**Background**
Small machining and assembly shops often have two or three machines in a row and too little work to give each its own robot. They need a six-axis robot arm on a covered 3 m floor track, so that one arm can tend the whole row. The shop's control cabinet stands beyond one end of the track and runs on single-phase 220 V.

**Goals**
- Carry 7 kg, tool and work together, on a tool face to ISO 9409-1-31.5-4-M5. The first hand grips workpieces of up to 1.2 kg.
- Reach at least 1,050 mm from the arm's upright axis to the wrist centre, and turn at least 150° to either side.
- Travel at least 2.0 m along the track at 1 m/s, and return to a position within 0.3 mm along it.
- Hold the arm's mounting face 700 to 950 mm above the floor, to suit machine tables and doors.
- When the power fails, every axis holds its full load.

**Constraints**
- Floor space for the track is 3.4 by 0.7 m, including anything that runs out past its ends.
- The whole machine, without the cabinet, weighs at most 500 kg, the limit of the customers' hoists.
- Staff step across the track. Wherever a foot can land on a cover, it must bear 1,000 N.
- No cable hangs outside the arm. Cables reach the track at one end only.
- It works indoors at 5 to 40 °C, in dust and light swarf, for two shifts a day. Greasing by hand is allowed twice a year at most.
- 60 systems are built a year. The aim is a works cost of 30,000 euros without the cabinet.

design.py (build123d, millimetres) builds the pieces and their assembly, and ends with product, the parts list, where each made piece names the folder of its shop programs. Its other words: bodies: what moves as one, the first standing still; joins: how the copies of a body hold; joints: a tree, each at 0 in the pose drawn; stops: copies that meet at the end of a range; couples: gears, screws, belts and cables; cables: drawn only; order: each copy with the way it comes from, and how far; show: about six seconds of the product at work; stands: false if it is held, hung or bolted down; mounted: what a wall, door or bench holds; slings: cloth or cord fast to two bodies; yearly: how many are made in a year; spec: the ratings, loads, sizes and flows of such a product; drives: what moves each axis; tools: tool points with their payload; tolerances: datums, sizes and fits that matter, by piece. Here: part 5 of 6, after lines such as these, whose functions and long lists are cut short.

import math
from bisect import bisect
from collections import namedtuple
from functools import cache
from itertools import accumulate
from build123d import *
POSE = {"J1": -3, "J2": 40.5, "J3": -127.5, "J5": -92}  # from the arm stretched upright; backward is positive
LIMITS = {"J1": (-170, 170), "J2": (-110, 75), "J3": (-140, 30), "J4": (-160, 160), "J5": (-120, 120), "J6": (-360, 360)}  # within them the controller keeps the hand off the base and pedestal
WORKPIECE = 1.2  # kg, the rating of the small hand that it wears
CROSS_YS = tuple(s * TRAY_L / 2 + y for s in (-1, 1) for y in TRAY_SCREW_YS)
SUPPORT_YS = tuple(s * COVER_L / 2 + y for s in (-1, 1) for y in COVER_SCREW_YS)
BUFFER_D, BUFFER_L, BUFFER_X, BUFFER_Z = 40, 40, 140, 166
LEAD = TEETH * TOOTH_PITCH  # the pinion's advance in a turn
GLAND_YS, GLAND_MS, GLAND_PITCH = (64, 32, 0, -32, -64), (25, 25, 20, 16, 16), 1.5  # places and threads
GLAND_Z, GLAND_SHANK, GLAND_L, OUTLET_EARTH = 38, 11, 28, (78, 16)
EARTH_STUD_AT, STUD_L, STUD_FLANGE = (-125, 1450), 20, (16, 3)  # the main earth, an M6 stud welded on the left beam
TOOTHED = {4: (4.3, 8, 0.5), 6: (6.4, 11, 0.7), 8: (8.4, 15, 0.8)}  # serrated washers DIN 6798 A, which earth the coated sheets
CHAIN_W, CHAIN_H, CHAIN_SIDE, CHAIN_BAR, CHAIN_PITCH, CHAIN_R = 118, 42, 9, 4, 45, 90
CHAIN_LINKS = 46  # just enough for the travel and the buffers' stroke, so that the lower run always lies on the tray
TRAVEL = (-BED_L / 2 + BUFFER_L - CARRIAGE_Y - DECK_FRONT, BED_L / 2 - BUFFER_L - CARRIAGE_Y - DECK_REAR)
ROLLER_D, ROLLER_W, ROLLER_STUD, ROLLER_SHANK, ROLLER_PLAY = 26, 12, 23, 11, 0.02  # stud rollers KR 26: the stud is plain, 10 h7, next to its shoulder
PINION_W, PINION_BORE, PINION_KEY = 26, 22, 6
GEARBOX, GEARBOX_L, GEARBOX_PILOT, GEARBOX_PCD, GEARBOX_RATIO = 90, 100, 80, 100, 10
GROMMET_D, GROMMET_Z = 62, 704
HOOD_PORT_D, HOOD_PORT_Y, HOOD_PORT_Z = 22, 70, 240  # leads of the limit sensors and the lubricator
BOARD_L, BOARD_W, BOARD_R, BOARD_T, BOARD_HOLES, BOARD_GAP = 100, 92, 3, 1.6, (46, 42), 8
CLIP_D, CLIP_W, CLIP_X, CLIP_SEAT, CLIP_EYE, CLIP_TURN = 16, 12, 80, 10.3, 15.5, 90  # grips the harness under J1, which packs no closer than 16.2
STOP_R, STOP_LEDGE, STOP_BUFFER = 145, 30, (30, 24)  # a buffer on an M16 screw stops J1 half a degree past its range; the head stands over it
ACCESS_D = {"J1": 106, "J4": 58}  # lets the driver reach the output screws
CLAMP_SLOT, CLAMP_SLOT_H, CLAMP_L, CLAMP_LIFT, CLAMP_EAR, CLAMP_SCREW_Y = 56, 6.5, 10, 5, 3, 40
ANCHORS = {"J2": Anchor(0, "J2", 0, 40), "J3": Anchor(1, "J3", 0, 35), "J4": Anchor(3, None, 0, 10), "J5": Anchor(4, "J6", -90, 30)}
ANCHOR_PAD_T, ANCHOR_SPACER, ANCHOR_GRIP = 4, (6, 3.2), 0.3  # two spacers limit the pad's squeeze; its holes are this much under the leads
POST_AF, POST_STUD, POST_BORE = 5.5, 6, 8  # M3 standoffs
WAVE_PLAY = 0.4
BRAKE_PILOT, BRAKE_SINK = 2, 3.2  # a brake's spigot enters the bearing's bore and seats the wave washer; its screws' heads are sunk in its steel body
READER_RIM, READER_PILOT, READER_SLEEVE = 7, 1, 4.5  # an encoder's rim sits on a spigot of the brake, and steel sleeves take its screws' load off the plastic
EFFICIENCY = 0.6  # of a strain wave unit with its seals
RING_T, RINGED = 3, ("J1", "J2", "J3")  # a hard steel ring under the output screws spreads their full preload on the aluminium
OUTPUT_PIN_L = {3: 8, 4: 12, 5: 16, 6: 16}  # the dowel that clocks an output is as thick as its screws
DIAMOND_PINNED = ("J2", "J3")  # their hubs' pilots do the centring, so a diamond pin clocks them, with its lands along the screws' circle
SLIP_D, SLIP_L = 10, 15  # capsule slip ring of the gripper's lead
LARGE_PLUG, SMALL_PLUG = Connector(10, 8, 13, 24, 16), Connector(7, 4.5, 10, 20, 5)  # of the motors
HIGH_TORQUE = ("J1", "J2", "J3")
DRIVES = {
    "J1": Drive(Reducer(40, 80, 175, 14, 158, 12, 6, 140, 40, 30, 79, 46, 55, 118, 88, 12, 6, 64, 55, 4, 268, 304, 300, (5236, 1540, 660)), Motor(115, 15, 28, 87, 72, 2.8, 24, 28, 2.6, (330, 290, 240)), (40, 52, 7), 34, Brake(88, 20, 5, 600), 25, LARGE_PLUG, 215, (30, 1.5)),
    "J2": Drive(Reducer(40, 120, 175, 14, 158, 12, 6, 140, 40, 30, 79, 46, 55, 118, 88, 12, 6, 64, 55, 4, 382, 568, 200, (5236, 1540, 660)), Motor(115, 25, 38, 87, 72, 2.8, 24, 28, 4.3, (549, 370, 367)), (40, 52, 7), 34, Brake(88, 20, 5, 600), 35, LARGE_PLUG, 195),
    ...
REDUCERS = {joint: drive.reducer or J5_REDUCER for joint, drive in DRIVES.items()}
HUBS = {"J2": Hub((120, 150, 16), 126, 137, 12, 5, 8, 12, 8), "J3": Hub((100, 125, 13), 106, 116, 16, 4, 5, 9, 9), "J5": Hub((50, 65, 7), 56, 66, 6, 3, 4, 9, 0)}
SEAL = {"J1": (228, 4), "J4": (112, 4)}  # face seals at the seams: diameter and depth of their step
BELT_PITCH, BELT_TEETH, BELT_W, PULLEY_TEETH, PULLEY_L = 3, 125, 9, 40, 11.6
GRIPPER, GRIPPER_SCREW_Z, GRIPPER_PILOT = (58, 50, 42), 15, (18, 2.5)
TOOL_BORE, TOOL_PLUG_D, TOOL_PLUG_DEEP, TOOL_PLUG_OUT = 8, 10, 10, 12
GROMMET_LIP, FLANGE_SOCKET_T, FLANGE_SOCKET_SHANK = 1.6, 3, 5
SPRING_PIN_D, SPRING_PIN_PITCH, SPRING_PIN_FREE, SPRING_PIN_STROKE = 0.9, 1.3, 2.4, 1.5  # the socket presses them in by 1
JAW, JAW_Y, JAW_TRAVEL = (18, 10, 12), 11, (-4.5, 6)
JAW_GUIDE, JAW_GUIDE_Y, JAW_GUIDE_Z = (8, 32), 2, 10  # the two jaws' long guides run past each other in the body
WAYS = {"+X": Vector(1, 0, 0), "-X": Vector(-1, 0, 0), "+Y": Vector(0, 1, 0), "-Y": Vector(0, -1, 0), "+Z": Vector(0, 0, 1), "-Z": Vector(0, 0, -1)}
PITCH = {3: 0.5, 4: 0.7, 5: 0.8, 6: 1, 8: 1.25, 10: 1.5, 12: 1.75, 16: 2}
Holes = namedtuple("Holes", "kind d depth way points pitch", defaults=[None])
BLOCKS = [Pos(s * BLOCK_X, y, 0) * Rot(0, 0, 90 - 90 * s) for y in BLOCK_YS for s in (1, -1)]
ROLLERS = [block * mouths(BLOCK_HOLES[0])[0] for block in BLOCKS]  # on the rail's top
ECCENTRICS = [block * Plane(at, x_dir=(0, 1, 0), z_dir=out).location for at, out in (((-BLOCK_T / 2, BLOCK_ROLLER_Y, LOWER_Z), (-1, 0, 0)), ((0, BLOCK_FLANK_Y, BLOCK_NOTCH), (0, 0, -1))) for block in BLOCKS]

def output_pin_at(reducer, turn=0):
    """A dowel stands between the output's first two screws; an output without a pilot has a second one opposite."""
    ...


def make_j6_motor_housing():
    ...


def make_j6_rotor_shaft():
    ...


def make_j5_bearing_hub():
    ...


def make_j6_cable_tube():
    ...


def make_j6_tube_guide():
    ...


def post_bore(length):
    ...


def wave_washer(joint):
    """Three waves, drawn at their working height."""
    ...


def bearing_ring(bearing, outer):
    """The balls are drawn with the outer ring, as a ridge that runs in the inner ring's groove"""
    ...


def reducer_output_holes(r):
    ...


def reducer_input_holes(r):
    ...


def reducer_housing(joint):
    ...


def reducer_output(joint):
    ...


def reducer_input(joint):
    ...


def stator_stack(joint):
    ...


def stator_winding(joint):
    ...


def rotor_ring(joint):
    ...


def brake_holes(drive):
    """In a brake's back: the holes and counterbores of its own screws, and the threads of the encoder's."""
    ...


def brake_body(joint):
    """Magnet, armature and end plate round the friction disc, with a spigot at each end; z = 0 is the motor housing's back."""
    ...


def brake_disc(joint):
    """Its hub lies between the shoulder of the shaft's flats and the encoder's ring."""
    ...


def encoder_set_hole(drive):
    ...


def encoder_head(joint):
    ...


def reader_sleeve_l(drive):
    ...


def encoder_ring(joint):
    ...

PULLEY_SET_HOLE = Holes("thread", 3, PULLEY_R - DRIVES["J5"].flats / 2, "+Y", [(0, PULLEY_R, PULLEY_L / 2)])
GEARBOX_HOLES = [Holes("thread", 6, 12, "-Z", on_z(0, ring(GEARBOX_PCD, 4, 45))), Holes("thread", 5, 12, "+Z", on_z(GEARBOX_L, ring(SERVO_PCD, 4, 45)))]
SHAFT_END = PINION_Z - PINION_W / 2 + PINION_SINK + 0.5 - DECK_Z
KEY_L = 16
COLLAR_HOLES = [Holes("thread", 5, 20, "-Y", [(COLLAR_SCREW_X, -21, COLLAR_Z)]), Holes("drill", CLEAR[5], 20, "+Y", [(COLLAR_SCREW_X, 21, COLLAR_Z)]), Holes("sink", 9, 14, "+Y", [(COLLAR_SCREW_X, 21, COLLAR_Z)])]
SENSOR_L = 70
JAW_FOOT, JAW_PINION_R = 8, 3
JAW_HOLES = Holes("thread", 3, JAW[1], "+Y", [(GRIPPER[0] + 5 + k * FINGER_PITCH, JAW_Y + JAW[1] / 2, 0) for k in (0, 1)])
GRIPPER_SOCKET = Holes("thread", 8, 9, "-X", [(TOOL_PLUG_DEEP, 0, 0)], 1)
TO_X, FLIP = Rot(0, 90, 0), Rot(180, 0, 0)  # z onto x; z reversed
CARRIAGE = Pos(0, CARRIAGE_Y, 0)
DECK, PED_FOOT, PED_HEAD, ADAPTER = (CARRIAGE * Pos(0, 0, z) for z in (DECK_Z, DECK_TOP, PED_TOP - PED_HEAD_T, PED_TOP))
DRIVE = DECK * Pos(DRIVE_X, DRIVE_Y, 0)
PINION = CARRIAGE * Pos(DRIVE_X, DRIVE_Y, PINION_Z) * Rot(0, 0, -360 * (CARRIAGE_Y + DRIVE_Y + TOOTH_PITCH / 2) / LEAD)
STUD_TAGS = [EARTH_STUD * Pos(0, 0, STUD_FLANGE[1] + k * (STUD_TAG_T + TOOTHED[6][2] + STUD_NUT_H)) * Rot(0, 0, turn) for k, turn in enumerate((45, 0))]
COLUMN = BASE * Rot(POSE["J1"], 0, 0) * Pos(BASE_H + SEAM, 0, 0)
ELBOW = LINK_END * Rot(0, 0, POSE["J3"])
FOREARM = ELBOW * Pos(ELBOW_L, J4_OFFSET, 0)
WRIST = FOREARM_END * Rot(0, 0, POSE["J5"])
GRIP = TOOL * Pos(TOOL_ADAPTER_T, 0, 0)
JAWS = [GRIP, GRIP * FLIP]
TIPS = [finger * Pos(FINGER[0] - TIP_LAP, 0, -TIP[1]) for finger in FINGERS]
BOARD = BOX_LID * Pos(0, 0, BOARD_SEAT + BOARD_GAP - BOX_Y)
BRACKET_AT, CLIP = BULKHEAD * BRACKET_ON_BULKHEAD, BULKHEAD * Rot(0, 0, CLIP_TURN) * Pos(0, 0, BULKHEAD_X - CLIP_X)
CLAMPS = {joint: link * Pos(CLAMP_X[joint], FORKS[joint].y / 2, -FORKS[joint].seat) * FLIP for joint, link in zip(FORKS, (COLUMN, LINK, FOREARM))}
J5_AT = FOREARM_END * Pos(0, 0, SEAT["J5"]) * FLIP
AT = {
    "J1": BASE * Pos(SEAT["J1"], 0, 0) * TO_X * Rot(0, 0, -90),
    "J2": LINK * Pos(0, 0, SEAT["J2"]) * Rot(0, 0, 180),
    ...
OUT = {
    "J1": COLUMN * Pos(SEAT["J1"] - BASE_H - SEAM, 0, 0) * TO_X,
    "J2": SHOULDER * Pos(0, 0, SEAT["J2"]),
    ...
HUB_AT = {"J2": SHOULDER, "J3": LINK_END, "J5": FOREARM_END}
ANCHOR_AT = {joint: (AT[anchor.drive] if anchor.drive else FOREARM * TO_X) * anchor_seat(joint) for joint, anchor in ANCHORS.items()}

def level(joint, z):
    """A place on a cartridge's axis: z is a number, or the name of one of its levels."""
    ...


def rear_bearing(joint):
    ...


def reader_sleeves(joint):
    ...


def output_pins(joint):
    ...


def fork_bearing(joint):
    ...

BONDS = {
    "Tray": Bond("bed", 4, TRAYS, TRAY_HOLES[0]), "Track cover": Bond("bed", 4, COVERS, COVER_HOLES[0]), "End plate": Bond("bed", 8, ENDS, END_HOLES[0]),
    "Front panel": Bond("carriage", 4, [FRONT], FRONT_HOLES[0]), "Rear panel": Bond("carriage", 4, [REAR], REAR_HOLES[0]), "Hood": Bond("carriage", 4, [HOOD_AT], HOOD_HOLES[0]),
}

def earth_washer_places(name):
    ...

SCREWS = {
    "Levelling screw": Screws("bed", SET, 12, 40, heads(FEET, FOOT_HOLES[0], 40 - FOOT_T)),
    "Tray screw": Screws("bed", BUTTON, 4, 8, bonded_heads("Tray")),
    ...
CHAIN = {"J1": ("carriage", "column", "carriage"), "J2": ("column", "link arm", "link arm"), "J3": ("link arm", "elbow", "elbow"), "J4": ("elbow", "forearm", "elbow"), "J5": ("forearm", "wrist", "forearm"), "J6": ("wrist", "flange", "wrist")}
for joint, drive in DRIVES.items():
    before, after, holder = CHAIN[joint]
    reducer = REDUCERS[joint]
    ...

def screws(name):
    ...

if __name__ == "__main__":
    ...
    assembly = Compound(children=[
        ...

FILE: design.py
        *reader_sleeves("J5"),  # J5 reader sleeve
        rear_bearing("J5") * bearing_ring(DRIVES["J5"].bearing, False),  # J5 rear bearing inner ring-1
        rear_bearing("J5") * bearing_ring(DRIVES["J5"].bearing, True),  # J5 rear bearing outer ring-1
        level("J5", "back") * Pos(0, 0, BRAKE_PILOT) * wave_washer("J5"),  # J5 wave washer-1
        HUB_AT["J5"] * FLIP * make_j5_bearing_hub(),  # J5 bearing hub-1
        fork_bearing("J5") * bearing_ring(HUBS["J5"].bearing, False),  # J5 fork bearing inner ring-1
        fork_bearing("J5") * bearing_ring(HUBS["J5"].bearing, True),  # J5 fork bearing outer ring-1
        AT["J6"] * reducer_housing("J6"),  # J6 reducer housing-1
        OUT["J6"] * reducer_output("J6"),  # J6 reducer output-1
        *output_pins("J6"),  # J6 output pin
        AT["J6"] * reducer_input("J6"),  # J6 reducer input-1
        AT["J6"] * make_j6_motor_housing(),  # J6 motor housing-1
        AT["J6"] * make_j6_rotor_shaft(),  # J6 rotor shaft-1
        level("J6", "stack") * stator_stack("J6"),  # J6 stator-1
        level("J6", "stack") * stator_winding("J6"),  # J6 winding-1
        level("J6", "stack") * rotor_ring("J6"),  # J6 rotor-1
        level("J6", "back") * brake_body("J6"),  # J6 brake-1
        level("J6", "back") * brake_disc("J6"),  # J6 brake disc-1
        level("J6", "encoder") * encoder_head("J6"),  # J6 encoder-1
        level("J6", "encoder") * encoder_ring("J6"),  # J6 encoder ring-1
        *reader_sleeves("J6"),  # J6 reader sleeve
        rear_bearing("J6") * bearing_ring(DRIVES["J6"].bearing, False),  # J6 rear bearing inner ring-1
        rear_bearing("J6") * bearing_ring(DRIVES["J6"].bearing, True),  # J6 rear bearing outer ring-1
        level("J6", "back") * Pos(0, 0, BRAKE_PILOT) * wave_washer("J6"),  # J6 wave washer-1
        OUT["J6"] * make_j6_cable_tube(),  # J6 cable tube-1
        level("J6", "end") * make_j6_tube_guide(),  # J6 tube guide-1
        *screws("Levelling screw"),  # Levelling screw
        *screws("Tray screw"),  # Tray screw
        *screws("Rail screw"),  # Rail screw
        *screws("Rack screw"),  # Rack screw
        *screws("Flag screw"),  # Flag screw
        *screws("Outlet screw"),  # Outlet screw
        *screws("Bed earth screw"),  # Bed earth screw
        *screws("End plate screw"),  # End plate screw
        *screws("Buffer screw"),  # Buffer screw
        *screws("Track cover screw"),  # Track cover screw
        *screws("Chain anchor screw"),  # Chain anchor screw
        *screws("Block screw"),  # Block screw
        *screws("Gearbox screw"),  # Gearbox screw
        *screws("Servo screw"),  # Servo screw
        *screws("Collar screw"),  # Collar screw
        *screws("Pinion screw"),  # Pinion screw
        *screws("Mesh screw"),  # Mesh screw
        *screws("Guard screw"),  # Guard screw
        *screws("Jack block screw"),  # Jack block screw
        *screws("Jack screw"),  # Jack screw
        *screws("Pedestal screw"),  # Pedestal screw
        *screws("Shelf screw"),  # Shelf screw
        *screws("Distribution box screw"),  # Distribution box screw
        *screws("Earth screw"),  # Earth screw
        *screws("Chain end screw"),  # Chain end screw
        *screws("Front panel screw"),  # Front panel screw
        *screws("Rear panel screw"),  # Rear panel screw
        *screws("Hood screw"),  # Hood screw
        *screws("Adapter screw"),  # Adapter screw
        *screws("Base screw"),  # Base screw
        *screws("Bulkhead screw"),  # Bulkhead screw
        *screws("Socket screw"),  # Socket screw
        *screws("Bracket screw"),  # Bracket screw
        *screws("Clip screw"),  # Clip screw
        *screws("J1 stop screw"),  # J1 stop screw
        *screws("Terminal lid screw"),  # Terminal lid screw
        *screws("Board screw"),  # Board screw
        *screws("Column earth screw"),  # Column earth screw
        *screws("Column cover screw"),  # Column cover screw
        *screws("Link cover screw"),  # Link cover screw
        *screws("Forearm cover screw"),  # Forearm cover screw
        *screws("Socket lid screw"),  # Socket lid screw
        *screws("Elbow lid screw"),  # Elbow lid screw
        *screws("Link blanking screw"),  # Link blanking screw
        *screws("Elbow blanking screw"),  # Elbow blanking screw
        *screws("J5 motor screw"),  # J5 motor screw
        *screws("J5 plate screw"),  # J5 plate screw
        *screws("J5 flange screw"),  # J5 flange screw
        *screws("J5 pulley screw"),  # J5 pulley screw
        *screws("J5 set screw"),  # J5 set screw
        *screws("Tool flange screw"),  # Tool flange screw
        *screws("Tool adapter screw"),  # Tool adapter screw
        *screws("Gripper screw"),  # Gripper screw
        *screws("Left finger screw"),  # Left finger screw
        *screws("Right finger screw"),  # Right finger screw
        *screws("J1 brake screw"),  # J1 brake screw
        *screws("J1 reader screw"),  # J1 reader screw
        *screws("J1 cartridge screw"),  # J1 cartridge screw
        *screws("J1 encoder screw"),  # J1 encoder screw
        *screws("J1 earth screw"),  # J1 earth screw
        *screws("J1 output screw"),  # J1 output screw
        *screws("J1 flange screw"),  # J1 flange screw
        *screws("J1 shaft screw"),  # J1 shaft screw
        *screws("J2 brake screw"),  # J2 brake screw
        *screws("J2 reader screw"),  # J2 reader screw
        *screws("J2 cartridge screw"),  # J2 cartridge screw
        *screws("J2 anchor screw"),  # J2 anchor screw
        *screws("J2 encoder screw"),  # J2 encoder screw
        *screws("J2 earth screw"),  # J2 earth screw
        *screws("J2 output screw"),  # J2 output screw
        *screws("J2 flange screw"),  # J2 flange screw
        *screws("J2 shaft screw"),  # J2 shaft screw
        *screws("J2 hub screw"),  # J2 hub screw
        *screws("J2 clamp screw"),  # J2 clamp screw
        *screws("J3 brake screw"),  # J3 brake screw
        *screws("J3 reader screw"),  # J3 reader screw
        *screws("J3 cartridge screw"),  # J3 cartridge screw
        *screws("J3 anchor screw"),  # J3 anchor screw
        *screws("J3 encoder screw"),  # J3 encoder screw
        *screws("J3 earth screw"),  # J3 earth screw
        *screws("J3 output screw"),  # J3 output screw
        *screws("J3 flange screw"),  # J3 flange screw
        *screws("J3 shaft screw"),  # J3 shaft screw
        *screws("J3 hub screw"),  # J3 hub screw
        *screws("J3 clamp screw"),  # J3 clamp screw
        *screws("J4 brake screw"),  # J4 brake screw
        *screws("J4 reader screw"),  # J4 reader screw
        *screws("J4 cartridge screw"),  # J4 cartridge screw
        *screws("J4 anchor screw"),  # J4 anchor screw
        *screws("J4 encoder screw"),  # J4 encoder screw
        *screws("J4 earth screw"),  # J4 earth screw
        *screws("J4 output screw"),  # J4 output screw
        *screws("J4 flange screw"),  # J4 flange screw
        *screws("J4 shaft screw"),  # J4 shaft screw
        *screws("J5 brake screw"),  # J5 brake screw
        *screws("J5 reader screw"),  # J5 reader screw
        *screws("J5 anchor screw"),  # J5 anchor screw
        *screws("J5 encoder screw"),  # J5 encoder screw
        *screws("J5 earth screw"),  # J5 earth screw
        *screws("J5 output screw"),  # J5 output screw
        *screws("J5 hub screw"),  # J5 hub screw
        *screws("J5 clamp screw"),  # J5 clamp screw
        *screws("J6 brake screw"),  # J6 brake screw
        *screws("J6 reader screw"),  # J6 reader screw
        *screws("J6 cartridge screw"),  # J6 cartridge screw
        *screws("J6 encoder screw"),  # J6 encoder screw
        *screws("J6 earth screw"),  # J6 earth screw
        *screws("J6 output screw"),  # J6 output screw
        *screws("J6 flange screw"),  # J6 flange screw
        *screws("J6 shaft screw"),  # J6 shaft screw
    ])


# ================================================================ the product
def each(name, n=1):
    return [f"{name}-{k + 1}" for k in range(len(SCREWS[name].places) if name in SCREWS else n)]


def one(*names):
    return [f"{name}-1" for name in names]


def point(frame, x=0, y=0, z=0):
    return [round(v, 3) for v in (frame * Pos(x, y, z)).position]


def way(frame, x=0, y=0, z=1):
    return [round(v, 6) for v in ((frame * Pos(x, y, z)).position - frame.position).normalized()]


def made(name, material, finish, folder=None):
    return {name: {"folder": folder or name.lower().replace(" ", "_"), "material": material, "finish": finish}}


def bought(name, what, material, finish, grams, *threads):
    return {name: {"bought": what, "material": material, "finish": finish, "grams": grams, **({"threads": [t for group in threads for t in group]} if threads else {})}}


def female(holes):
    return [{"male": False, "d": holes.d, "pitch": holes.pitch or PITCH[holes.d], "from": list(p), "to": list(Vector(p) - WAYS[holes.way] * holes.depth)} for p in holes.points]


def male(d, pitch, z0, z1):
    return [{"male": True, "d": d, "pitch": pitch, "from": [0, 0, z0], "to": [0, 0, z1]}]


def bearing_pieces(name, size):
    bore, od, width = size
    what, grams = f"sealed thin section ball bearing {bore} x {od} x {width}", 0.0042 * (od**2 - bore**2) * width
    return bought(f"{name} inner ring", what, "bearing steel", "bright steel", round(0.4 * grams)) | bought(f"{name} outer ring", what, "bearing steel", "bright steel", round(0.6 * grams))


def post_piece(name, length):
    return bought(name, f"male-female hexagon standoff M3 x {length} + {POST_STUD}, {POST_AF} across flats, steel", "steel", "zinc steel", round(0.2 * length, 1), male(3, PITCH[3], 0, -POST_STUD), female(post_bore(length)))


def toothed_piece(name, m):
    return bought(name, "serrated lock washer DIN 6798 A, {} x {} x {}".format(*TOOTHED[m]), "spring steel", "zinc steel", round(m**3 / 600, 1))


def rings(name):
    return one(f"{name} inner ring", f"{name} outer ring")


def put(copies, towards=None, travel=60, frame=None):
    """A step; towards is the side that the copies come from, in the frame if one is given."""
    return {"put": copies, **({"from": way(frame, *towards) if frame else list(towards), "travel": travel} if towards else {})}


def fasten(name, travel=None):
    """The steps that drive a group of screws home, one for each side that they come from."""
    sides = {}
    for copy, place in zip(each(name), SCREWS[name].places):
        sides.setdefault(tuple(round(v, 4) + 0.0 for v in way(place)), []).append(copy)
    return [put(copies, side, travel or SCREWS[name].length + 2) for side, copies in sides.items()]


def both_sides(copies, towards, travel, frame=None):
    half = len(copies) // 2
    return [put(copies[:half], towards, travel, frame), put(copies[half:], [-v for v in towards], travel, frame)]


X, Y, Z, BACK_X, BACK_Y, BACK_Z = (1, 0, 0), (0, 1, 0), (0, 0, 1), (-1, 0, 0), (0, -1, 0), (0, 0, -1)
WHITE, ARM_WHITE, BASE_GREY = "white paint", "#ece6da paint", "#77787a paint"
S235, DC01, C45, ALU, CAST, POM = "mild steel S235", "steel DC01", "steel C45", "aluminium 6061-T6", "aluminium A356", "acetal (POM)"
GEARBOX_NAME = f"planetary gearbox {GEARBOX}, {GEARBOX_RATIO} to 1, 5 arcmin, 45 N m, 90 N m in emergency stops"
SERVO_NAME = "AC servo motor 750 W, 2.4 N m, 3000 rpm, 220 V, with thermal protector, 24 V holding brake and absolute encoder"
ROLLER_NAME = f"stud track roller bearing KR {ROLLER_D}, sealed"
ECCENTRIC_NAME = f"stud track roller bearing KRE {ROLLER_D}, sealed, with eccentric collar"
POWER_CONNECTOR = "heavy-duty connector, size 10B, bulkhead socket with locking lever and coded plug, 18 contacts and earth, 500 V 16 A"
SIGNAL_CONNECTOR = "heavy-duty connector, size 10B, bulkhead socket with locking lever and coded plug, 42 contacts and earth, 250 V 10 A"
SLIP_RING_NAME = f"capsule slip ring {SLIP_D} x {SLIP_L}, 6 gold circuits, 48 V 1.5 A"
GLANDS = ("Arm power gland", "Arm signal gland", "Servo power gland", "Servo encoder gland", "Sensor gland")
GRIPPER_NAME = f"parallel gripper, electric actuator 24 V 12 W, 140 N, for workpieces to {WORKPIECE} kg, jaw guides {JAW_GUIDE[1]} long for 15 N m, servo motor with holding brake, rack and pinion, jaw position sensor"

pieces = {
    **made("Foot plate", S235, WHITE), **made("Left beam", S235, WHITE), **made("Right beam", S235, WHITE), **made("Cross tube", S235, WHITE),
    **made("Beam cap", S235, WHITE), **made("Cover support", S235, WHITE), **made("Track cover", DC01, WHITE), **made("Chain tray", DC01, WHITE),
    **made("Outlet bracket", S235, WHITE), **made("End plate", S235, WHITE), **made("Rail", C45, "black paint"), **made("Rack", C45, "blackened steel"),
    **made("Rail pad", S235, WHITE), **made("Rack pad", S235, WHITE), **made("Fence", S235, WHITE), **made("Limit flag", S235, "zinc steel"),
    **made("Sensor flag", S235, "zinc steel"), **made("Roller block", S235, "blackened steel"), **made("Carriage plate", S235, "blackened steel"),
    **made("Reducer plate", S235, "blackened steel"), **made("Jack block", S235, "blackened steel"), **made("Pinion", "case-hardening steel 16MnCr5", "steel"),
    **made("Pedestal wall", S235, WHITE), **made("Pedestal foot", S235, WHITE), **made("Pedestal head", S235, WHITE), **made("Front panel", DC01, WHITE),
    **made("Rear panel", DC01, WHITE), **made("Motor hood", DC01, WHITE), **made("Hood lid", DC01, WHITE), **made("Chain shelf", DC01, "zinc steel"),
    **made("Adapter plate", ALU, "aluminium"), **made("Pinion guard", ALU, "aluminium"), **made("Harness bracket", DC01, "zinc steel"),
    **made("Base", CAST, BASE_GREY), **made("Column", CAST, ARM_WHITE), **made("Link arm", CAST, ARM_WHITE), **made("Elbow housing", CAST, ARM_WHITE),
    **made("Forearm", CAST, ARM_WHITE), **made("Wrist body", CAST, ARM_WHITE),
    **made("Drive side column cover", "ABS", ARM_WHITE), **made("Cable side column cover", "ABS", ARM_WHITE), **made("Link cover", "ABS", ARM_WHITE), **made("Forearm cover", "ABS", ARM_WHITE),
    **made("Terminal lid", "aluminium 5052-H32", BASE_GREY), **made("Bulkhead", "aluminium 5052-H32", "aluminium"), **made("Socket lid", "aluminium 5052-H32", "#45483f paint"),
    **made("Base board", "FR4", "green"), **made("Wrist motor plate", ALU, "aluminium"), **made("Wrist cap", ALU, "black anodised"),
    **made("Flange carrier", C45, "nickel"), **made("Tool flange", C45, "nickel"), **made("Tool adapter", ALU, "aluminium"), **made("Finger", ALU, "aluminium"),
    **made("Red finger tip", ALU, "#8c1430 anodised", "finger_tip"), **made("Grey finger tip", ALU, "#6c7076 anodised", "finger_tip"), **made("Grip pad", "rubber NBR", "black rubber"),
    **made("Large pressure ring", "spring steel", "blackened steel"), **made("Small pressure ring", "spring steel", "blackened steel"), **made("Elbow lid", "aluminium 5052-H32", ARM_WHITE),
    **{name: {"bought": f"{group.standard} M{group.m}x{group.length}"} for name, group in SCREWS.items()},
    "Levelling nut": {"bought": "ISO4032 M12"}, "Tray nut": {"bought": "CLINCH M5"}, "Stud nut": {"bought": "ISO4032 M6"}, "Sensor nut": {"bought": "ISO4035 M12x1"},
    "Eccentric nut": {"bought": "ISO4035 M10x1"}, "Eccentric washer": {"bought": "ISO7089 M10"}, "Mesh washer": {"bought": "ISO7089 M8"}, "Clip washer": {"bought": "ISO7089 M4"},
    **bought("J5 plate washer", "heavy washer DIN 7349, 4.3 x 12 x 1.6", "steel", "zinc steel", 1.2),
    **bought("Pedestal diamond pin", "diamond locating pin 10 x 30, hardened", "steel", "bright steel", 16), **bought("Base diamond pin", "diamond locating pin 8 x 24, hardened", "steel", "bright steel", 8),
    **bought("Block diamond pin", "diamond locating pin 6 x 20, hardened", "steel", "bright steel", 4), **bought("Adapter diamond pin", "diamond locating pin 8 x 24, hardened", "steel", "bright steel", 8),
    "Block pin": {"bought": "ISO2338 6x20"}, "Adapter pin": {"bought": "ISO2338 8x24"}, "Carrier pin": {"bought": "ISO2338 3x8"}, "Gripper pin": {"bought": "ISO2338 3x8"},
    "Pedestal pin": {"bought": "ISO2338 10x30"}, "Base pin": {"bought": "ISO2338 8x24"}, "Tool pin": {"bought": "ISO2338 5x12"},
    **bought("Eye bolt", "eye bolt M6, 75 kg, steel C15E, yellow zinc-plated", "steel", "brass", 45, male(6, 1, 0, -13)),
    **bought("Buffer", f"cellular polyurethane buffer {BUFFER_D} x {BUFFER_L} with M8 insert, 90 J", "polyurethane foam", "black rubber", 40, female(Holes("thread", 8, 10, "-Z", [(0, 0, 0)]))),
    **bought("Eccentric stud", ECCENTRIC_NAME, "bearing steel", "bright steel", 34, male(10, 1, -ROLLER_SHANK, -ROLLER_STUD)), **bought("Eccentric ring", ECCENTRIC_NAME, "bearing steel", "bright steel", 32),
    **bought("Roller stud", ROLLER_NAME, "bearing steel", "bright steel", 30, male(10, 1, -ROLLER_SHANK, -ROLLER_STUD)), **bought("Roller ring", ROLLER_NAME, "bearing steel", "bright steel", 32),
    **bought("Gearbox case", GEARBOX_NAME, "steel", "grey steel", 2500, *map(female, GEARBOX_HOLES)),
    **bought("Gearbox output", GEARBOX_NAME, "alloy steel", "bright steel", 600, female(Holes("thread", 8, 19, "-Z", [(0, 0, SHAFT_END)]))), **bought("Gearbox input", GEARBOX_NAME, "alloy steel", "bright steel", 250, female(COLLAR_HOLES[0])),
    **bought("Servo case", SERVO_NAME, "aluminium", "black paint", 2700), **bought("Servo shaft", SERVO_NAME, "steel", "bright steel", 340),
    **bought("Pinion key", f"parallel key DIN 6885 B {PINION_KEY} x {PINION_KEY} x {KEY_L}", "steel C45", "steel", 4), **bought("Pinion washer", "large washer 8.4 x 28 x 2", "steel", "zinc steel", 9),
    **bought("Sensor", "inductive proximity sensor M12, 24 V, 4 mm, normally closed", "brass", "nickel", 30, male(12, 1, 0, SENSOR_L - 8)),
    **bought("Lubricator", "single point lubricator 125 ml, 24 V", "PA6", "black plastic", 380, male(12, 1, 0, -12)),
    **bought("Grease elbow", "push-in elbow M12 x 1, 4 mm tube, swivelling", "brass", "nickel", 20, male(12, 1, 0, -7)),
    **bought("Grommet", f"blind grommet {GROMMET_D}", "rubber", "black rubber", 12),
    **bought("Hood grommet", f"open grommet {HOOD_PORT_D}, bore {HOOD_PORT_D - 6}", "rubber", "black rubber", 2),
    **bought("Distribution box", "sensor distribution box, 4 ports M12, 24 V 4 A", "PA6", "black plastic", 90), **bought("Earth tag", "crimp ring terminal M4, 2.5 mm2", "copper", "tin", 0.5),
    **bought("Earth stud", f"earthing weld stud M6 x {STUD_L}, flange {STUD_FLANGE[0]}, steel 4.8", S235, "bright steel", 8, male(6, 1, STUD_FLANGE[1] + 1, STUD_L)),
    **bought("Stud tag", "crimp ring terminal M6, 2.5 mm2", "copper", "tin", 1.5), **toothed_piece("Stud washer", 6),
    **{k: v for name, bond in BONDS.items() for k, v in toothed_piece(f"{name} earth washer", bond.m).items()},
    **bought("Anchor spacer", "aluminium round spacer M3 x {1}, plain, outside {0}".format(*ANCHOR_SPACER), "aluminium", "aluminium", 0.2),
    **bought("Link earth tag", "crimp ring terminal M3, 1 mm2", "copper", "tin", 0.14),
    **bought("Harness clip", f"P-clip DIN 3016 {CLIP_D} mm, band {CLIP_W} wide, rubber-lined steel", "steel", "zinc steel", 9),
    **bought("Harness clamp", f"flat cable clamp {CLAMP_SLOT} wide, latching lid with foam pad, two M3 holes", "PA6", "black plastic", 6),
    **bought("Flange grommet", f"rubber grommet for an {TOOL_BORE} mm hole, bore {FLANGE_SOCKET_SHANK}", "rubber", "black rubber", 0.5),
    **bought("Flange socket", f"blind-mate connector {TOOL_PLUG_D}, socket with 4 gold rings and crimp contacts, 30 V 1.5 A", "PA6", "black plastic", 0.6),
    **bought("Gripper plug", f"blind-mate connector {TOOL_PLUG_D}, M8 plug with 4 spring pins, {SPRING_PIN_FREE} free, stroke {SPRING_PIN_STROKE}, 30 V 1.5 A", "brass", "nickel", 9, male(8, 1, TOOL_PLUG_DEEP, TOOL_PLUG_DEEP + 8)),
    **{k: v for name, m in zip(GLANDS, GLAND_MS) for k, v in bought(f"{name} nut", f"round lock nut M{m} x {GLAND_PITCH}", "brass", "nickel", round(0.36 * m), female(Holes("thread", m, 5, "-Z", [(0, 0, 0)], GLAND_PITCH))).items()},
    **bought("Cable chain", f"energy chain {CHAIN_W - 2 * CHAIN_SIDE} x 30, pitch {CHAIN_PITCH}, radius {CHAIN_R}, {CHAIN_LINKS} links, with end links and strain reliefs", "PA6-GF30", "black plastic", 3070),
    **{k: v for name, m in zip(GLANDS, GLAND_MS) for k, v in bought(name, f"cable gland M{m} x {GLAND_PITCH}, IP68", "brass", "nickel", round(0.096 * m * m), male(m, GLAND_PITCH, 0, -GLAND_SHANK)).items()},
    **bought("Base socket", POWER_CONNECTOR, "aluminium", "grey paint", 150), **bought("Base plug", POWER_CONNECTOR, "aluminium", "grey paint", 240),
    **bought("Signal socket", SIGNAL_CONNECTOR, "aluminium", "grey paint", 150), **bought("Signal plug", SIGNAL_CONNECTOR, "aluminium", "grey paint", 240),
    **bought("Tool socket", "circular connector M12 A, 8 pins, panel socket with cap, 30 V 2 A", "PA6", "black plastic", 16, male(12, 1, 0, -12)),
    **{k: v for size, plug in (("Large", LARGE_PLUG), ("Small", SMALL_PLUG)) for part in ("socket", "plug") for k, v in bought(f"{size} power {part}", f"latching crimp connector, 4 pins, socket and keyed plug, 600 V {plug.amps} A", "PA6", "black plastic", plug.w / 5).items()},
    **bought("Feedback plug", "crimp connector, 8 pins, keyed plug with friction lock, 50 V 1 A", "PA6", "white plastic", 0.3),
    **bought("Slip ring case", SLIP_RING_NAME, "PBT-GF30", "black plastic", 2), **bought("Slip ring rotor", SLIP_RING_NAME, "brass", "brass", 3),
    **bought("J1 stop buffer", "stop sleeve {} x {}, steel bush in a polyurethane jacket, 95 Shore A".format(*STOP_BUFFER), "steel", "black rubber", 45),
    **post_piece("Board spacer", BOARD_GAP),
    **bought("Column plug", f"finned hole plug {ACCESS_D['J1']}", "TPE", "white plastic", 14), **bought("Forearm plug", f"finned hole plug {ACCESS_D['J4']}", "TPE", "white plastic", 6),
    **bought("J5 belt", f"timing belt round-tooth 3 mm, {BELT_W} wide, endless, {BELT_TEETH * BELT_PITCH} long", "rubber", "black rubber", 7),
    **bought("J5 motor pulley", f"timing pulley HTD 3M, {PULLEY_TEETH} teeth, bore 12", "aluminium 6061", "aluminium", 30, female(PULLEY_SET_HOLE)),
    **bought("J5 reducer pulley", f"timing pulley HTD 3M, {PULLEY_TEETH} teeth, flange mounting", "aluminium 6061", "aluminium", 18),
    **bearing_pieces("J5 front bearing", DRIVES["J5"].bearing),
    **bought("Gripper body", GRIPPER_NAME, "aluminium", "black anodised", 340, female(GRIPPER_SOCKET)), **bought("Gripper jaw", GRIPPER_NAME, "steel", "bright steel", 25, female(JAW_HOLES)), **bought("Gripper pinion", GRIPPER_NAME, "steel", "bright steel", 5),
}
RINGS = each("Roller ring", len(ROLLERS)) + each("Eccentric ring", len(ECCENTRICS))
RING_RAILS = [f"Rail-{k % 2 + 1}" for k in range(len(RINGS))]
TAGS = dict(zip([*DRIVES, "column"], each("Link earth tag", len(DRIVES) + 1)))
CLAMP_COPIES = dict(zip(CLAMPS, each("Harness clamp", len(CLAMPS))))
PRESSURE_RINGS = dict(zip(RINGED, each("Large pressure ring", 2) + one("Small pressure ring")))
POWER_SOCKETS, POWER_PLUGS = (dict(zip(DRIVES, each(f"Large power {part}", 3) + each(f"Small power {part}", 3))) for part in ("socket", "plug"))
FEEDBACK_PLUGS = dict(zip(DRIVES, each("Feedback plug", len(DRIVES))))
ANCHOR_SPACERS = {joint: each("Anchor spacer", 2 * len(ANCHORS))[2 * k : 2 * k + 2] for k, joint in enumerate(ANCHORS)}
EARTH_WASHERS = {name: each(f"{name} earth washer", 2 * len(bond.frames)) for name, bond in BONDS.items()}
OUTPUT_PINS = {joint: each(f"{joint} output pin", len(output_pin_at(reducer))) for joint, reducer in REDUCERS.items()}

bodies = {
    "bed": [],
    "carriage": [
        *one("Carriage plate", "Reducer plate", "Jack block", "Gearbox case", "Servo case", "Lubricator", "Pedestal foot", "Pedestal head", "Front panel", "Rear panel", "Motor hood", "Hood lid"),
        *one("Cable chain", "Distribution box", "Hood grommet", "Earth tag", "Chain shelf", "Grommet", "Adapter plate", "Base", "Bulkhead", "Terminal lid", "Base board", "J1 seal"),
        *one("Pinion guard", "Harness bracket", "Harness clip", "Clip washer", "Pedestal pin", "Pedestal diamond pin", "Base pin", "Base diamond pin"), *each("Grease elbow", 2), *each("Mesh washer", 4),
        *[copy for name in ("Roller block", "Block pin", "Block diamond pin", "Roller stud") for copy in each(name, len(BLOCKS))],
        *[copy for name in ("stud", "washer", "nut") for copy in each(f"Eccentric {name}", len(ECCENTRICS))],
        *each("Sensor", 3), *each("Sensor nut", 6), *each("Pedestal wall", 2),
        *one("Base socket", "Base plug", "Signal socket", "Signal plug", "Adapter pin", "Adapter diamond pin", "J1 stop buffer"), *each("Board spacer", 4),
    ],
    "pinion": one("Pinion", "Gearbox output", "Pinion key", "Pinion washer"),
    "servo rotor": one("Servo shaft", "Gearbox input"),
    **{f"roller {k + 1}": [copy] for k, copy in enumerate(RINGS)},
    "column": one("Column", "Drive side column cover", "Cable side column cover", "Column plug", "J1 cable bush", "J1 cable tube") + [TAGS["column"]],
    "link arm": [*one("Link arm"), *each("Link cover", 2)],
    "elbow": one("Elbow housing", "Elbow lid", "J4 seal"),
    "forearm": [*one("Forearm", "Forearm plug", "Socket lid", "J4 cable bush", "J4 cable tube", "Wrist motor plate", "J5 front bearing outer ring", "J5 belt"), *each("Forearm cover", 2), *each("Tool socket", 2), *each("J5 plate washer", 4)],
    "wrist": one("Wrist body", "Wrist cap", "Slip ring case"),
    "flange": one("Flange carrier", "Tool flange", "J6 cable tube", "Slip ring rotor", "Tool adapter", "Carrier pin", "Tool pin", "Gripper pin", "Flange grommet", "Flange socket", "Gripper plug", "Gripper body"),
    "gripper pinion": one("Gripper pinion"),
    "left jaw": ["Gripper jaw-1", "Finger-1", "Red finger tip-1", "Grip pad-1"],
    "right jaw": ["Gripper jaw-2", "Finger-2", "Grey finger tip-1", "Grip pad-2"],
    "J5 input": one("J5 reducer pulley", "J5 reducer input"),
    **{f"{joint} rotor": [] for joint in DRIVES},
}
bodies["J5 rotor"] += one("J5 motor pulley", "J5 front bearing inner ring")
for name, bond in BONDS.items():
    bodies[bond.body] += EARTH_WASHERS[name]

BEAMS = one("Right beam", "Left beam")
joins = [
    *[[beam, copy, "weld"] for beam in BEAMS for copy in each("Foot plate", 3) + each("Cross tube", len(CROSS_YS))],  # MAG fillet welds
    *[[BEAMS[k % 2], copy, "weld"] for k, copy in enumerate(each("Beam cap", 4))],  # into a hand-ground chamfer and dressed flush
    *[[BEAMS[k // len(SUPPORT_YS)], copy, "weld"] for k, copy in enumerate(each("Cover support", 2 * len(SUPPORT_YS)))],
    *[[BEAMS[k % 2], bar, "weld"] for bars in (each("Rail pad", 2) + one("Rack pad"), each("Fence", 3)) for k, bar in enumerate(bars)],  # stitch welds
    *[[wall, end, "weld"] for wall in each("Pedestal wall", 2) for end in one("Pedestal foot", "Pedestal head")],
    ["Hood lid-1", "Motor hood-1", "weld"],  # TIG
    ["Left beam-1", "Earth stud-1", "weld"],  # by drawn arc, and masked when the bed is coated
    *[[copy, "Chain tray-1", "press"] for copy in each("Tray nut", 4)],
    ["Pedestal pin-1", "Carriage plate-1", "press"], ["Base pin-1", "Adapter plate-1", "press"], ["Adapter pin-1", "Pedestal head-1", "press"],
    *[[pin, block, "press"] for pin, block in zip(each("Block pin", 4), each("Roller block", 4))],
    ["Carrier pin-1", "Flange carrier-1", "press"], ["Tool pin-1", "Tool adapter-1", "press"], ["Gripper pin-1", "Tool adapter-1", "press"], ["Slip ring case-1", "J6 tube guide-1", "press"],
    ["Servo shaft-1", "Gearbox input-1", "clamp"], ["Grommet-1", "Front panel-1", "snap"], ["Hood grommet-1", "Motor hood-1", "snap"],
    ["Column plug-1", "Column-1", "press"], ["Forearm plug-1", "Forearm-1", "press"], ["J1 seal-1", "Base-1", "press"], ["J4 seal-1", "Elbow housing-1", "press"],
    ["Flange grommet-1", "Tool flange-1", "press"], ["Flange socket-1", "Flange grommet-1", "press"],
    ["Grip pad-1", "Red finger tip-1", "glue"], ["Grip pad-2", "Grey finger tip-1", "glue"],  # cyanoacrylate
    ["Slip ring rotor-1", "J6 cable tube-1", "glue"], *[[copy, f"{joint} motor housing-1", "glue"] for joint, copy in POWER_SOCKETS.items()],  # silicone
    # Each other glue is retaining compound. A cable tube's cures once the tube stands in its guide.
    ["Pedestal diamond pin-1", "Carriage plate-1", "glue"], ["Base diamond pin-1", "Adapter plate-1", "glue"], ["Adapter diamond pin-1", "Pedestal head-1", "glue"],
    *[[pin, block, "glue"] for pin, block in zip(each("Block diamond pin", 4), each("Roller block", 4))],
    ["J1 cable bush-1", "Column-1", "glue"], ["J4 cable bush-1", "Forearm-1", "glue"],
    ["J1 cable tube-1", "J1 cable bush-1", "glue"], ["J4 cable tube-1", "J4 cable bush-1", "glue"], ["J6 cable tube-1", "Flange carrier-1", "glue"],
    ["J5 front bearing inner ring-1", "J5 rotor shaft-1", "press"], ["J5 front bearing outer ring-1", "Wrist motor plate-1", "glue"],
]

joints = [
    {"name": "track", "type": "slide", "on": "bed", "moves": "carriage", "at": point(DECK), "axis": list(Y), "range": list(TRAVEL)},  # buffer to buffer
    {"name": "pinion", "type": "hinge", "on": "carriage", "moves": "pinion", "at": point(PINION), "axis": list(Z)},
    {"name": "servo rotor", "type": "hinge", "on": "carriage", "moves": "servo rotor", "at": point(DRIVE, z=GEARBOX_L), "axis": list(Z)},
    *[{"name": f"roller {k + 1}", "type": "hinge", "on": "carriage", "moves": f"roller {k + 1}", "at": point(CARRIAGE * place, z=ROLLER_W / 2 + 1), "axis": way(place)} for k, place in enumerate(ROLLERS + ECCENTRICS)],
]
couples = [
    {"follows": "pinion", "drive": "track", "ratio": -360 / LEAD, "between": ["Pinion-1", "Rack-3"]},  # the pinion runs on all three lengths of rack in turn
    {"follows": "servo rotor", "drive": "pinion", "ratio": GEARBOX_RATIO, "between": ["Gearbox input-1", "Gearbox output-1"], "unit": True},
    *[{"follows": f"roller {k + 1}", "drive": "track", "friction": True, "between": list(pair)} for k, pair in enumerate(zip(RING_RAILS, RINGS))],  # a flank or lower roller turns only while it bears
]
drives = [{"joint": "track", "by": one("Servo case", "Servo shaft"), "rated": 700, "peak": 2000, "speed": 1000, "brake": True}]  # it accelerates at 2 m/s2; the peak is for stops

BARRELS = {"J2": "Link arm-1", "J3": "Elbow housing-1", "J5": "Wrist body-1"}
for joint, drive in DRIVES.items():
    before, after, holder = CHAIN[joint]
    reducer, motor, rotor, other = REDUCERS[joint], drive.motor, f"{joint} rotor", before if holder == after else after
    unit = f"strain wave reducer, {'high-torque ' * (joint in HIGH_TORQUE)}{'hollow' if drive.reducer else 'short hollow'} unit {reducer.size}, {reducer.ratio} to 1, {reducer.rated} N m, bore {reducer.bore}"
    frameless = f"frameless servo motor, potted stator {motor.od} x {motor.stack}, rotor bore {motor.bore}, {motor.torque} N m, wound for 310 V"
    brake = f"spring-applied brake {drive.brake.torque} N m, 24 V, bore {drive.bearing[0]}, {drive.brake.od} x {drive.brake.length}, spigot {drive.bearing[1]}"
    wave = f"wave spring washer {drive.bearing[1] - WAVE_PLAY:g} x {drive.wave.bore} x {drive.wave.t}, free height {drive.wave.free}, {drive.wave.newtons} N at {drive.wave.high}"
    encoder = f"multi-turn absolute encoder, ring and reader {drive.brake.od}, bore {drive.bearing[0]}, 18 bit, 5 V, safety-rated to SIL 2"
    pin, pin_d, pin_l = f"{joint} output pin", reducer.om, OUTPUT_PIN_L[reducer.om]
    pieces |= {
        **made(f"{joint} motor housing", ALU, "black anodised" if joint == "J6" else "aluminium"), **made(f"{joint} rotor shaft", C45, "steel"),
        **bought(f"{joint} reducer housing", unit, "alloy steel", "blackened steel" if joint == "J6" else "grey steel", reducer.grams[0]),
        **bought(f"{joint} reducer output", unit, "bearing steel", "bright steel", reducer.grams[1], female(reducer_output_holes(reducer))),
        **bought(f"{joint} reducer input", unit, "alloy steel", "bright steel", reducer.grams[2], female(reducer_input_holes(reducer))),
        **bought(f"{joint} stator", frameless, "laminated silicon steel", "steel", motor.grams[0]), **bought(f"{joint} winding", frameless, "copper, potted", "copper", motor.grams[1]),
        **bought(f"{joint} rotor", frameless, "steel ring with neodymium magnets", "nickel", motor.grams[2]),
        **bought(f"{joint} brake", brake, "steel", "blackened steel", round(0.85 * drive.brake.grams), female(brake_holes(drive)[2])), **bought(f"{joint} brake disc", brake, "steel", "steel", round(0.15 * drive.brake.grams)),
        **bought(f"{joint} encoder", encoder, "PBT-GF30", "green plastic", round(0.5 * drive.brake.od)), **bought(f"{joint} encoder ring", encoder, "steel", "nickel", round(drive.brake.od**2 / 130), female(encoder_set_hole(drive))),
        **bearing_pieces(f"{joint} rear bearing", drive.bearing),
        **(bought(pin, f"diamond locating pin {pin_d} x {pin_l}, hardened", "steel", "bright steel", round(0.0055 * pin_d**2 * pin_l, 1)) if joint in DIAMOND_PINNED else {pin: {"bought": f"ISO2338 {pin_d}x{pin_l}"}}),
        **bought(f"{joint} wave washer", wave, "spring steel", "bright steel", round(0.006 * drive.wave.t * (drive.bearing[1] ** 2 - drive.wave.bore**2), 1)),
        **bought(f"{joint} reader sleeve", f"compression limiter 3.2 x {READER_SLEEVE} x {reader_sleeve_l(drive)}, steel", "steel", "zinc steel", round(0.06 * reader_sleeve_l(drive), 1)),
    }
    pieces[f"{joint} wave washer"]["flexible"] = True
    bodies[holder] += one(*[f"{joint} {part}" for part in ("motor housing", "reducer housing", "stator", "winding", "brake", "encoder", "rear bearing outer ring", "wave washer")])
    bodies[holder] += [TAGS[joint], POWER_SOCKETS[joint], POWER_PLUGS[joint], FEEDBACK_PLUGS[joint], *each(f"{joint} reader sleeve", 3)]
    bodies[other] += one(f"{joint} reducer output") + OUTPUT_PINS[joint] + [PRESSURE_RINGS.get(joint)] * (joint in RINGED)
    bodies[rotor] += one(*[f"{joint} {part}" for part in ("rotor shaft", "rotor", "brake disc", "encoder ring", "rear bearing inner ring", *["reducer input"] * bool(drive.reducer))])
    joins += [one(f"{joint} {part}", f"{joint} rotor shaft") + [how] for part, how in (("rotor", "glue"), ("rear bearing inner ring", "press"))]
    joins += [*[[pin, f"{joint} reducer output-1", "press"] for pin in OUTPUT_PINS[joint]], [FEEDBACK_PLUGS[joint], f"{joint} encoder-1", "press"]]
    joins += [one(f"{joint} stator", f"{joint} motor housing") + ["glue"], *[[copy, f"{joint} encoder-1", "press"] for copy in each(f"{joint} reader sleeve", 3)]]
    axis, drawn = way(HUB_AT.get(joint, AT[joint])), POSE.get(joint, 0)
    joints += [
        {"name": joint, "type": "hinge", "on": before, "moves": after, "at": point(HUB_AT.get(joint, AT[joint])), "axis": axis, "range": [end - drawn for end in LIMITS[joint]]},
        {"name": rotor, "type": "hinge", "on": holder, "moves": rotor, "at": point(level(joint, "stack")), "axis": axis},
    ]
    couples += [{"follows": rotor if drive.reducer else "J5 input", "drive": joint, "ratio": reducer.ratio * (1 if holder == after else -1), "between": one(f"{joint} reducer input", f"{joint} reducer output"), "unit": True}]
    drives += [{"joint": joint, "by": one(f"{joint} stator", f"{joint} rotor"), "rated": min(reducer.rated, round(motor.torque * reducer.ratio * EFFICIENCY)), "peak": reducer.peak, "speed": reducer.speed, "brake": True}]
    if drive.tube:
        pieces |= made(f"{joint} cable tube", "stainless steel 304", "stainless steel") | made(f"{joint} tube guide", POM, "white plastic")
        bodies[holder] += one(f"{joint} tube guide")
    if joint in SEAL:
        pieces |= made(f"{joint} cable bush", ALU, "aluminium") | bought(f"{joint} seal", f"axial lip seal {SEAL[joint][0]}, NBR", "rubber NBR", "black rubber", round(SEAL[joint][0] / 10))
    if joint in HUBS:
        hubs = [f"{joint} bearing hub", f"{joint} output hub"][: 2 if drive.reducer else 1]
        pieces |= {k: v for hub in hubs for k, v in made(hub, ALU, "aluminium").items()} | bearing_pieces(f"{joint} fork bearing", HUBS[joint].bearing)
        bodies[before] += one(*hubs, f"{joint} fork bearing inner ring") + [CLAMP_COPIES[joint]]
        bodies[after] += one(f"{joint} fork bearing outer ring")
        joins += [[f"{joint} fork bearing outer ring-1", BARRELS[joint], "glue"]]
for joint, anchor in ANCHORS.items():
    pieces |= made(f"{joint} anchor plate", S235, "zinc steel") | made(f"{joint} anchor pad", "rubber NBR", "black rubber") | post_piece(f"{joint} anchor post", anchor.post)
    bodies[CHAIN[joint][1]] += [*each(f"{joint} anchor post", 2), *each(f"{joint} anchor plate", 2), *one(f"{joint} anchor pad"), *ANCHOR_SPACERS[joint]]
for name, group in SCREWS.items():
    bodies[group.body] += each(name)
joints += [
    {"name": "J5 input", "type": "hinge", "on": "forearm", "moves": "J5 input", "at": point(J5_AT), "axis": way(FOREARM)},
    {"name": "gripper pinion", "type": "hinge", "on": "flange", "moves": "gripper pinion", "at": point(GRIP, GRIPPER[0] - 20), "axis": way(GRIP, *X)},
    *[{"name": name, "type": "slide", "on": "flange", "moves": name, "at": point(jaw, GRIPPER[0], JAW_Y), "axis": way(jaw, *Y), "range": list(JAW_TRAVEL)} for name, jaw in zip(("left jaw", "right jaw"), JAWS)],
]
couples += [
    {"follows": "J5 rotor", "drive": "J5 input", "between": one("J5 motor pulley", "J5 reducer pulley"), "belt": "J5 belt-1"},
    {"follows": "gripper pinion", "drive": "left jaw", "ratio": -math.degrees(1 / JAW_PINION_R), "between": ["Gripper pinion-1", "Gripper jaw-1"], "unit": True},
    {"follows": "right jaw", "drive": "gripper pinion", "ratio": -math.radians(JAW_PINION_R), "between": ["Gripper jaw-2", "Gripper pinion-1"], "unit": True},
]
drives += [{"joint": "left jaw", "by": ["Gripper body-1", "Gripper jaw-1"], "rated": 70, "peak": 140, "speed": 50, "brake": True}]


def plug_in(joint):
    return [put([copies[joint]], BACK_Z, 40, AT[joint]) for copies in (POWER_PLUGS, FEEDBACK_PLUGS)]


def anchor_harness(joint, travel=40):
    """The leads are threaded through an anchor's layers, which go onto its posts once the plugs are in."""
    layers = [each(f"{joint} anchor post", 2), [f"{joint} anchor plate-1"], ANCHOR_SPACERS[joint], one(f"{joint} anchor pad"), [f"{joint} anchor plate-2"]]
    return [*[put(copies, Z, travel, ANCHOR_AT[joint]) for copies in layers], *fasten(f"{joint} anchor screw", travel)]


def cartridge(joint):
    """The steps that build a joint's drive on the bench."""
    def part(*names):
        return one(*[f"{joint} {name}" for name in names])
    at, drive = AT[joint], DRIVES[joint]
    if drive.reducer:
        rotor = [put(part("reducer housing", "reducer output", "reducer input")), put(part("rotor shaft"), BACK_Z, 20, at), *fasten(f"{joint} shaft screw")]
    else:
        rotor = [put(one("Wrist motor plate")), put(rings("J5 front bearing"), BACK_Z, 20, at), put(part("rotor shaft"), BACK_Z, 40, at)]
    return {"group": f"{joint} drive", "steps": [
        put(part("motor housing")), put(part("stator", "winding"), Z, 100, at),
        {"group": f"{joint} rotor set", "steps": [*rotor, put(part("rotor"), BACK_Z, 90, at), put(rings(f"{joint} rear bearing"), BACK_Z, 50, at)]},
        put([f"@{joint} rotor set"], Z, 130, at), *fasten(f"{joint} cartridge screw" if drive.reducer else "J5 motor screw", 40),
        put([TAGS[joint]], BACK_Z, 10, at), *fasten(f"{joint} earth screw"),
        put(part("wave washer"), BACK_Z, 40, at), put(part("brake", "brake disc"), BACK_Z, 40, at), *fasten(f"{joint} brake screw"),
        {"group": f"{joint} reader", "steps": [put(part("encoder", "encoder ring")), put(each(f"{joint} reader sleeve", 3), BACK_Z, 15, at)]}, put([f"@{joint} reader"], BACK_Z, 30, at), *fasten(f"{joint} encoder screw", 30),
        *[put(part("tube guide"), BACK_Z, 20, at)] * bool(drive.tube), *fasten(f"{joint} reader screw"), *[put(one("Slip ring case", "Slip ring rotor"), BACK_Z, 20, at)] * (joint == "J6"),
        put([POWER_SOCKETS[joint]], BACK_Z, 40, at), *plug_in(joint) * (joint not in ("J2", "J3")), *(anchor_harness("J5") if joint == "J6" else []),
    ]}


def clamp_output(joint, travel):
    return [put([PRESSURE_RINGS.get(joint)], Z, travel, OUT[joint])] * (joint in RINGED) + fasten(f"{joint} output screw")


def forked(joint, name, casting):
    """A link takes its drive and second bearing, slides between the cheeks, is caught by the two hubs, and is plugged in through one."""
    at = HUB_AT[joint]
    return [
        {"group": name, "steps": [put([casting]), cartridge(joint), put([f"@{joint} drive"], Z, 170, at), *fasten(f"{joint} flange screw"), put(rings(f"{joint} fork bearing"), BACK_Z, 30, at)]},
        put([f"@{name}"], X, 260, at), put(OUTPUT_PINS[joint], Z, 40, at), put(one(f"{joint} output hub"), Z, 40, at), put(one(f"{joint} bearing hub"), BACK_Z, 50, at),
        *clamp_output(joint, 40), *fasten(f"{joint} hub screw"), *plug_in(joint), *anchor_harness(joint, 70),
    ]


def turning(joint, name, casting, plug):
    """A drive goes into the link before it; the next link, with its cable tube, is screwed to the output."""
    at = AT[joint]
    return [
        cartridge(joint), put([f"@{joint} drive"], Z, 140, at), *fasten(f"{joint} flange screw"), put(one(f"{joint} seal") + OUTPUT_PINS[joint], Z, 20, at),
        {"group": name, "steps": [put([casting]), put(one(f"{joint} cable bush"), Z, 340, at), put(one(f"{joint} cable tube"), BACK_Z, 30, at)]},
        put([f"@{name}"], Z, 170, at), *clamp_output(joint, 280), *(anchor_harness(joint, 280) if joint in ANCHORS else []), put([plug], Z, 240, at),
    ]


def fasten_bonded(name):
    """A sheet's screws, two of them on their serrated washers."""
    return [*[put([copy], Z, 10, place) for copy, place in zip(EARTH_WASHERS[name], earth_washer_places(name))], *fasten(f"{name} screw")]


def eccentric_nut(k):
    return [put([f"Eccentric {name}-{k + 1}"], BACK_Z, 20, ECCENTRICS[k]) for name in ("washer", "nut")]


def roller_block(k):
    """A block takes its pins and three rollers, and goes under the carriage plate."""
    name, flank = f"block {k + 1}", k + len(BLOCKS)
    return [{"group": name, "steps": [
        put([f"Roller block-{k + 1}"]), put([f"Block pin-{k + 1}", f"Block diamond pin-{k + 1}"], Z, 20), put([f"Roller stud-{k + 1}", f"Roller ring-{k + 1}"], Z, 26, ROLLERS[k]),
        *[put([f"Eccentric stud-{n + 1}", f"Eccentric ring-{n + 1}"], Z, 26, ECCENTRICS[n]) for n in (k, flank)], *eccentric_nut(flank),
    ]}, put([f"@{name}"], BACK_Z, 20)]


order = [
    put(each("Foot plate", 3)), put(BEAMS, Z, 120), put(each("Cross tube", len(CROSS_YS)), Z, 120), *both_sides(each("Beam cap", 4), BACK_Y, 30), *both_sides(each("Cover support", 2 * len(SUPPORT_YS)), X, 110),
    put(each("Rail pad", 2), Z, 20), put(one("Rack pad"), Z, 20), put(each("Fence", 3), Z, 20), put(one("Earth stud"), Z, 20),
    *fasten("Levelling screw"), put(each("Levelling nut", 12), Z, 40),
    {"group": "far tray", "steps": [put(one("Chain tray")), put(each("Tray nut", 4), BACK_Z, 10)]}, put(["@far tray"], Z, 80), put(["Chain tray-2"], Z, 80), *fasten_bonded("Tray"),
    put(one("Outlet bracket"), Z, 60), *fasten("Outlet screw"), put(one(*GLANDS), Y, 30), put([f"{name} nut-1" for name in GLANDS], BACK_Y, 20), put(["Earth tag-2"], Y, 10), *fasten("Bed earth screw"),
    *[put([f"Stud {name}-{k + 1}"], Z, 25) for k in range(len(STUD_TAGS)) for name in ("tag", "washer", "nut")],
    put(each("Rail", 2), Z, 30), *fasten("Rail screw"), *[put([rack], Z, 40) for rack in each("Rack", 3)], *fasten("Rack screw"), put(each("Limit flag", 2) + one("Sensor flag"), Z, 20), *fasten("Flag screw"),
    {"group": "carriage", "steps": [
        put(one("Carriage plate")), *[step for k in range(len(BLOCKS)) for step in roller_block(k)], *fasten("Block screw"),
        put(one("Grease elbow"), BACK_Z, 20), put(one("Jack block"), BACK_Z, 20), *fasten("Jack block screw"), put(one("Pedestal pin", "Pedestal diamond pin"), Z, 30),
        put(each("Sensor", 3), Z, 70), *both_sides(each("Sensor nut", 6), Z, 40),
    ]},
    put(["@carriage"], BACK_Y, 2300), *[step for k in range(len(BLOCKS)) for step in eccentric_nut(k)],  # it runs on with all eccentrics backed off; they are set and locked here
    {"group": "track drive", "steps": [
        put(one("Reducer plate")), put(one("Gearbox case", "Gearbox output", "Gearbox input"), Z, 60), *fasten("Gearbox screw"),
        put(one("Pinion key"), X, 12, PINION), put(one("Pinion"), BACK_Z, 30), put(one("Pinion washer"), BACK_Z, 20), *fasten("Pinion screw"),
        put(one("Pinion guard"), BACK_Z, 40), *fasten("Guard screw"), put(["Grease elbow-2"], Y, 20),
        put(one("Servo case", "Servo shaft"), Z, 50), *fasten("Servo screw"), *fasten("Collar screw", 60),
    ]},
    {"put": ["@track drive"], "path": [[-7, 0, 0], [0, 300, 0]]}, put(each("Mesh washer", 4), Z, 10), *fasten("Mesh screw"), *fasten("Jack screw"), put(one("Eye bolt"), Z, 20),
    *both_sides(each("End plate", 2), BACK_Y, 30), *fasten_bonded("End plate"), put(each("Buffer", 4), Z, 40), *fasten("Buffer screw"),
    *[put([cover], Z, 200) for cover in each("Track cover", 4)], *fasten_bonded("Track cover"),
    {"group": "pedestal", "steps": [put(one("Pedestal foot")), put(each("Pedestal wall", 2), Z, 30), put(one("Pedestal head"), Z, 30)]},
    put(["@pedestal"], Z, 60), *fasten("Pedestal screw"), put(one("Distribution box"), BACK_Y, 400), *fasten("Distribution box screw"),
    put(one("Chain shelf"), BACK_Y, 200), *fasten("Shelf screw"),
    put(one("Front panel"), BACK_Y, 30), *fasten_bonded("Front panel"), put(one("Grommet"), BACK_Y, 20),
    {"put": one("Cable chain"), "in_place": "threaded"}, *fasten("Chain anchor screw"), *fasten("Chain end screw"),
    put(one("Adapter pin", "Adapter diamond pin"), Z, 30), put(one("Adapter plate"), Z, 30), *fasten("Adapter screw"), put(one("Base pin", "Base diamond pin"), Z, 30),
    {"group": "base", "steps": [
        put(one("Base")),
        {"group": "bulkhead", "steps": [
            put(one("Bulkhead")), put(one("Base socket", "Signal socket"), BACK_Z, 30), *fasten("Socket screw"), put(one("Earth tag"), Z, 10), *fasten("Earth screw"),
            put(one("Harness bracket"), Z, 20), *fasten("Bracket screw"), put(one("Harness clip"), Y, 20, CLIP), put(one("Clip washer"), Y, 30, CLIP), *fasten("Clip screw", 30),
        ]},
        put(["@bulkhead"], BACK_Z, 120), *fasten("Bulkhead screw"),
        put(each("Board spacer", 4), Z, 70, BOARD), put(one("Base board"), Z, 60, BOARD), *fasten("Board screw", 60),
    ]},
    put(["@base"], Z, 100), *fasten("Base screw"), {"put": one("Base plug", "Signal plug"), "path": [[0, 0, -80], [0, 300, 0]]}, put(one("J1 stop buffer"), Z, 20), *fasten("J1 stop screw"),
    *turning("J1", "column", "Column-1", "Column plug-1"),
    *forked("J2", "link arm", "Link arm-1"),
    *forked("J3", "elbow", "Elbow housing-1"),
    *turning("J4", "forearm", "Forearm-1", "Forearm plug-1"),
    {"group": "wrist", "steps": [put(one("Wrist body")), put(rings("J5 fork bearing"), BACK_Z, 20, WRIST)]}, put(["@wrist"], X, 130, FOREARM),
    {"group": "J5 reducer", "steps": [put(one("J5 reducer housing", "J5 reducer output", "J5 reducer input")), put(one("J5 output pin"), BACK_Z, 10, FOREARM)]},
    put(["@J5 reducer"], Z, 40, FOREARM), *fasten("J5 flange screw"), *fasten("J5 output screw", 120), put(one("J5 bearing hub"), BACK_Z, 40, FOREARM), *fasten("J5 hub screw"),
    {"group": "wrist motor", "steps": [cartridge("J5"), put(["@J5 drive"]), put(one("J5 motor pulley"), Z, 20, FOREARM), *fasten("J5 set screw", 20)]}, put(["@wrist motor"], Z, 80, FOREARM),
    put(one("J5 reducer pulley"), Z, 20, FOREARM), *fasten("J5 pulley screw"), {"put": one("J5 belt"), "in_place": "wound"}, put(each("J5 plate washer", 4), Z, 10, FOREARM), *fasten("J5 plate screw"),
    cartridge("J6"), put(["@J6 drive"], X, 120, WRIST), put(one("Wrist cap") + OUTPUT_PINS["J6"], X, 20, WRIST), *fasten("J6 flange screw", 50),
    {"group": "carrier", "steps": [put(one("Flange carrier")), put(one("Carrier pin"), X, 10, WRIST), put(one("J6 cable tube"), BACK_X, 20, WRIST)]}, put(["@carrier"], X, 130, WRIST), *fasten("J6 output screw", 50),
    put(one("Tool flange"), X, 20, WRIST), *fasten("Tool flange screw", 50), put(one("Flange grommet"), X, 20, WRIST), put(one("Flange socket"), X, 20, WRIST),
    {"group": "adapter", "steps": [put(one("Tool adapter")), put(one("Tool pin"), BACK_X, 12, WRIST), put(one("Gripper pin"), X, 10, WRIST)]}, put(["@adapter"], X, 20, WRIST), *fasten("Tool adapter screw", 50),
    {"group": "gripper", "steps": [put([*one("Gripper body", "Gripper pinion"), *each("Gripper jaw", 2)]), put(one("Gripper plug"), BACK_X, 25, WRIST)]}, put(["@gripper"], X, 25, WRIST), *fasten("Gripper screw", 80),
    *[step for name, pad, tip in zip(("Red finger tip", "Grey finger tip"), each("Grip pad", 2), TIPS) for step in ({"group": name.lower(), "steps": [put(one(name)), put([pad], BACK_Z, 10, tip)]}, put([f"@{name.lower()}"], X, 30, WRIST))],
    *both_sides(each("Finger", 2), Y, 20, WRIST), *fasten("Left finger screw"), *fasten("Right finger screw"),
    put(each("Tool socket", 2), BACK_Z, 30, FOREARM), put(one("Socket lid"), BACK_Z, 20, FOREARM), *fasten("Socket lid screw"), put(one("Elbow lid"), Z, 20, ELBOW), *fasten("Elbow lid screw"),
    *fasten("Link blanking screw"), *fasten("Elbow blanking screw"),
    *[step for joint, at in CLAMPS.items() for step in (put([CLAMP_COPIES[joint]], Z, 20, at), *fasten(f"{joint} clamp screw"))], put([TAGS["column"]], BACK_Z, 10, COLUMN), *fasten("Column earth screw"),
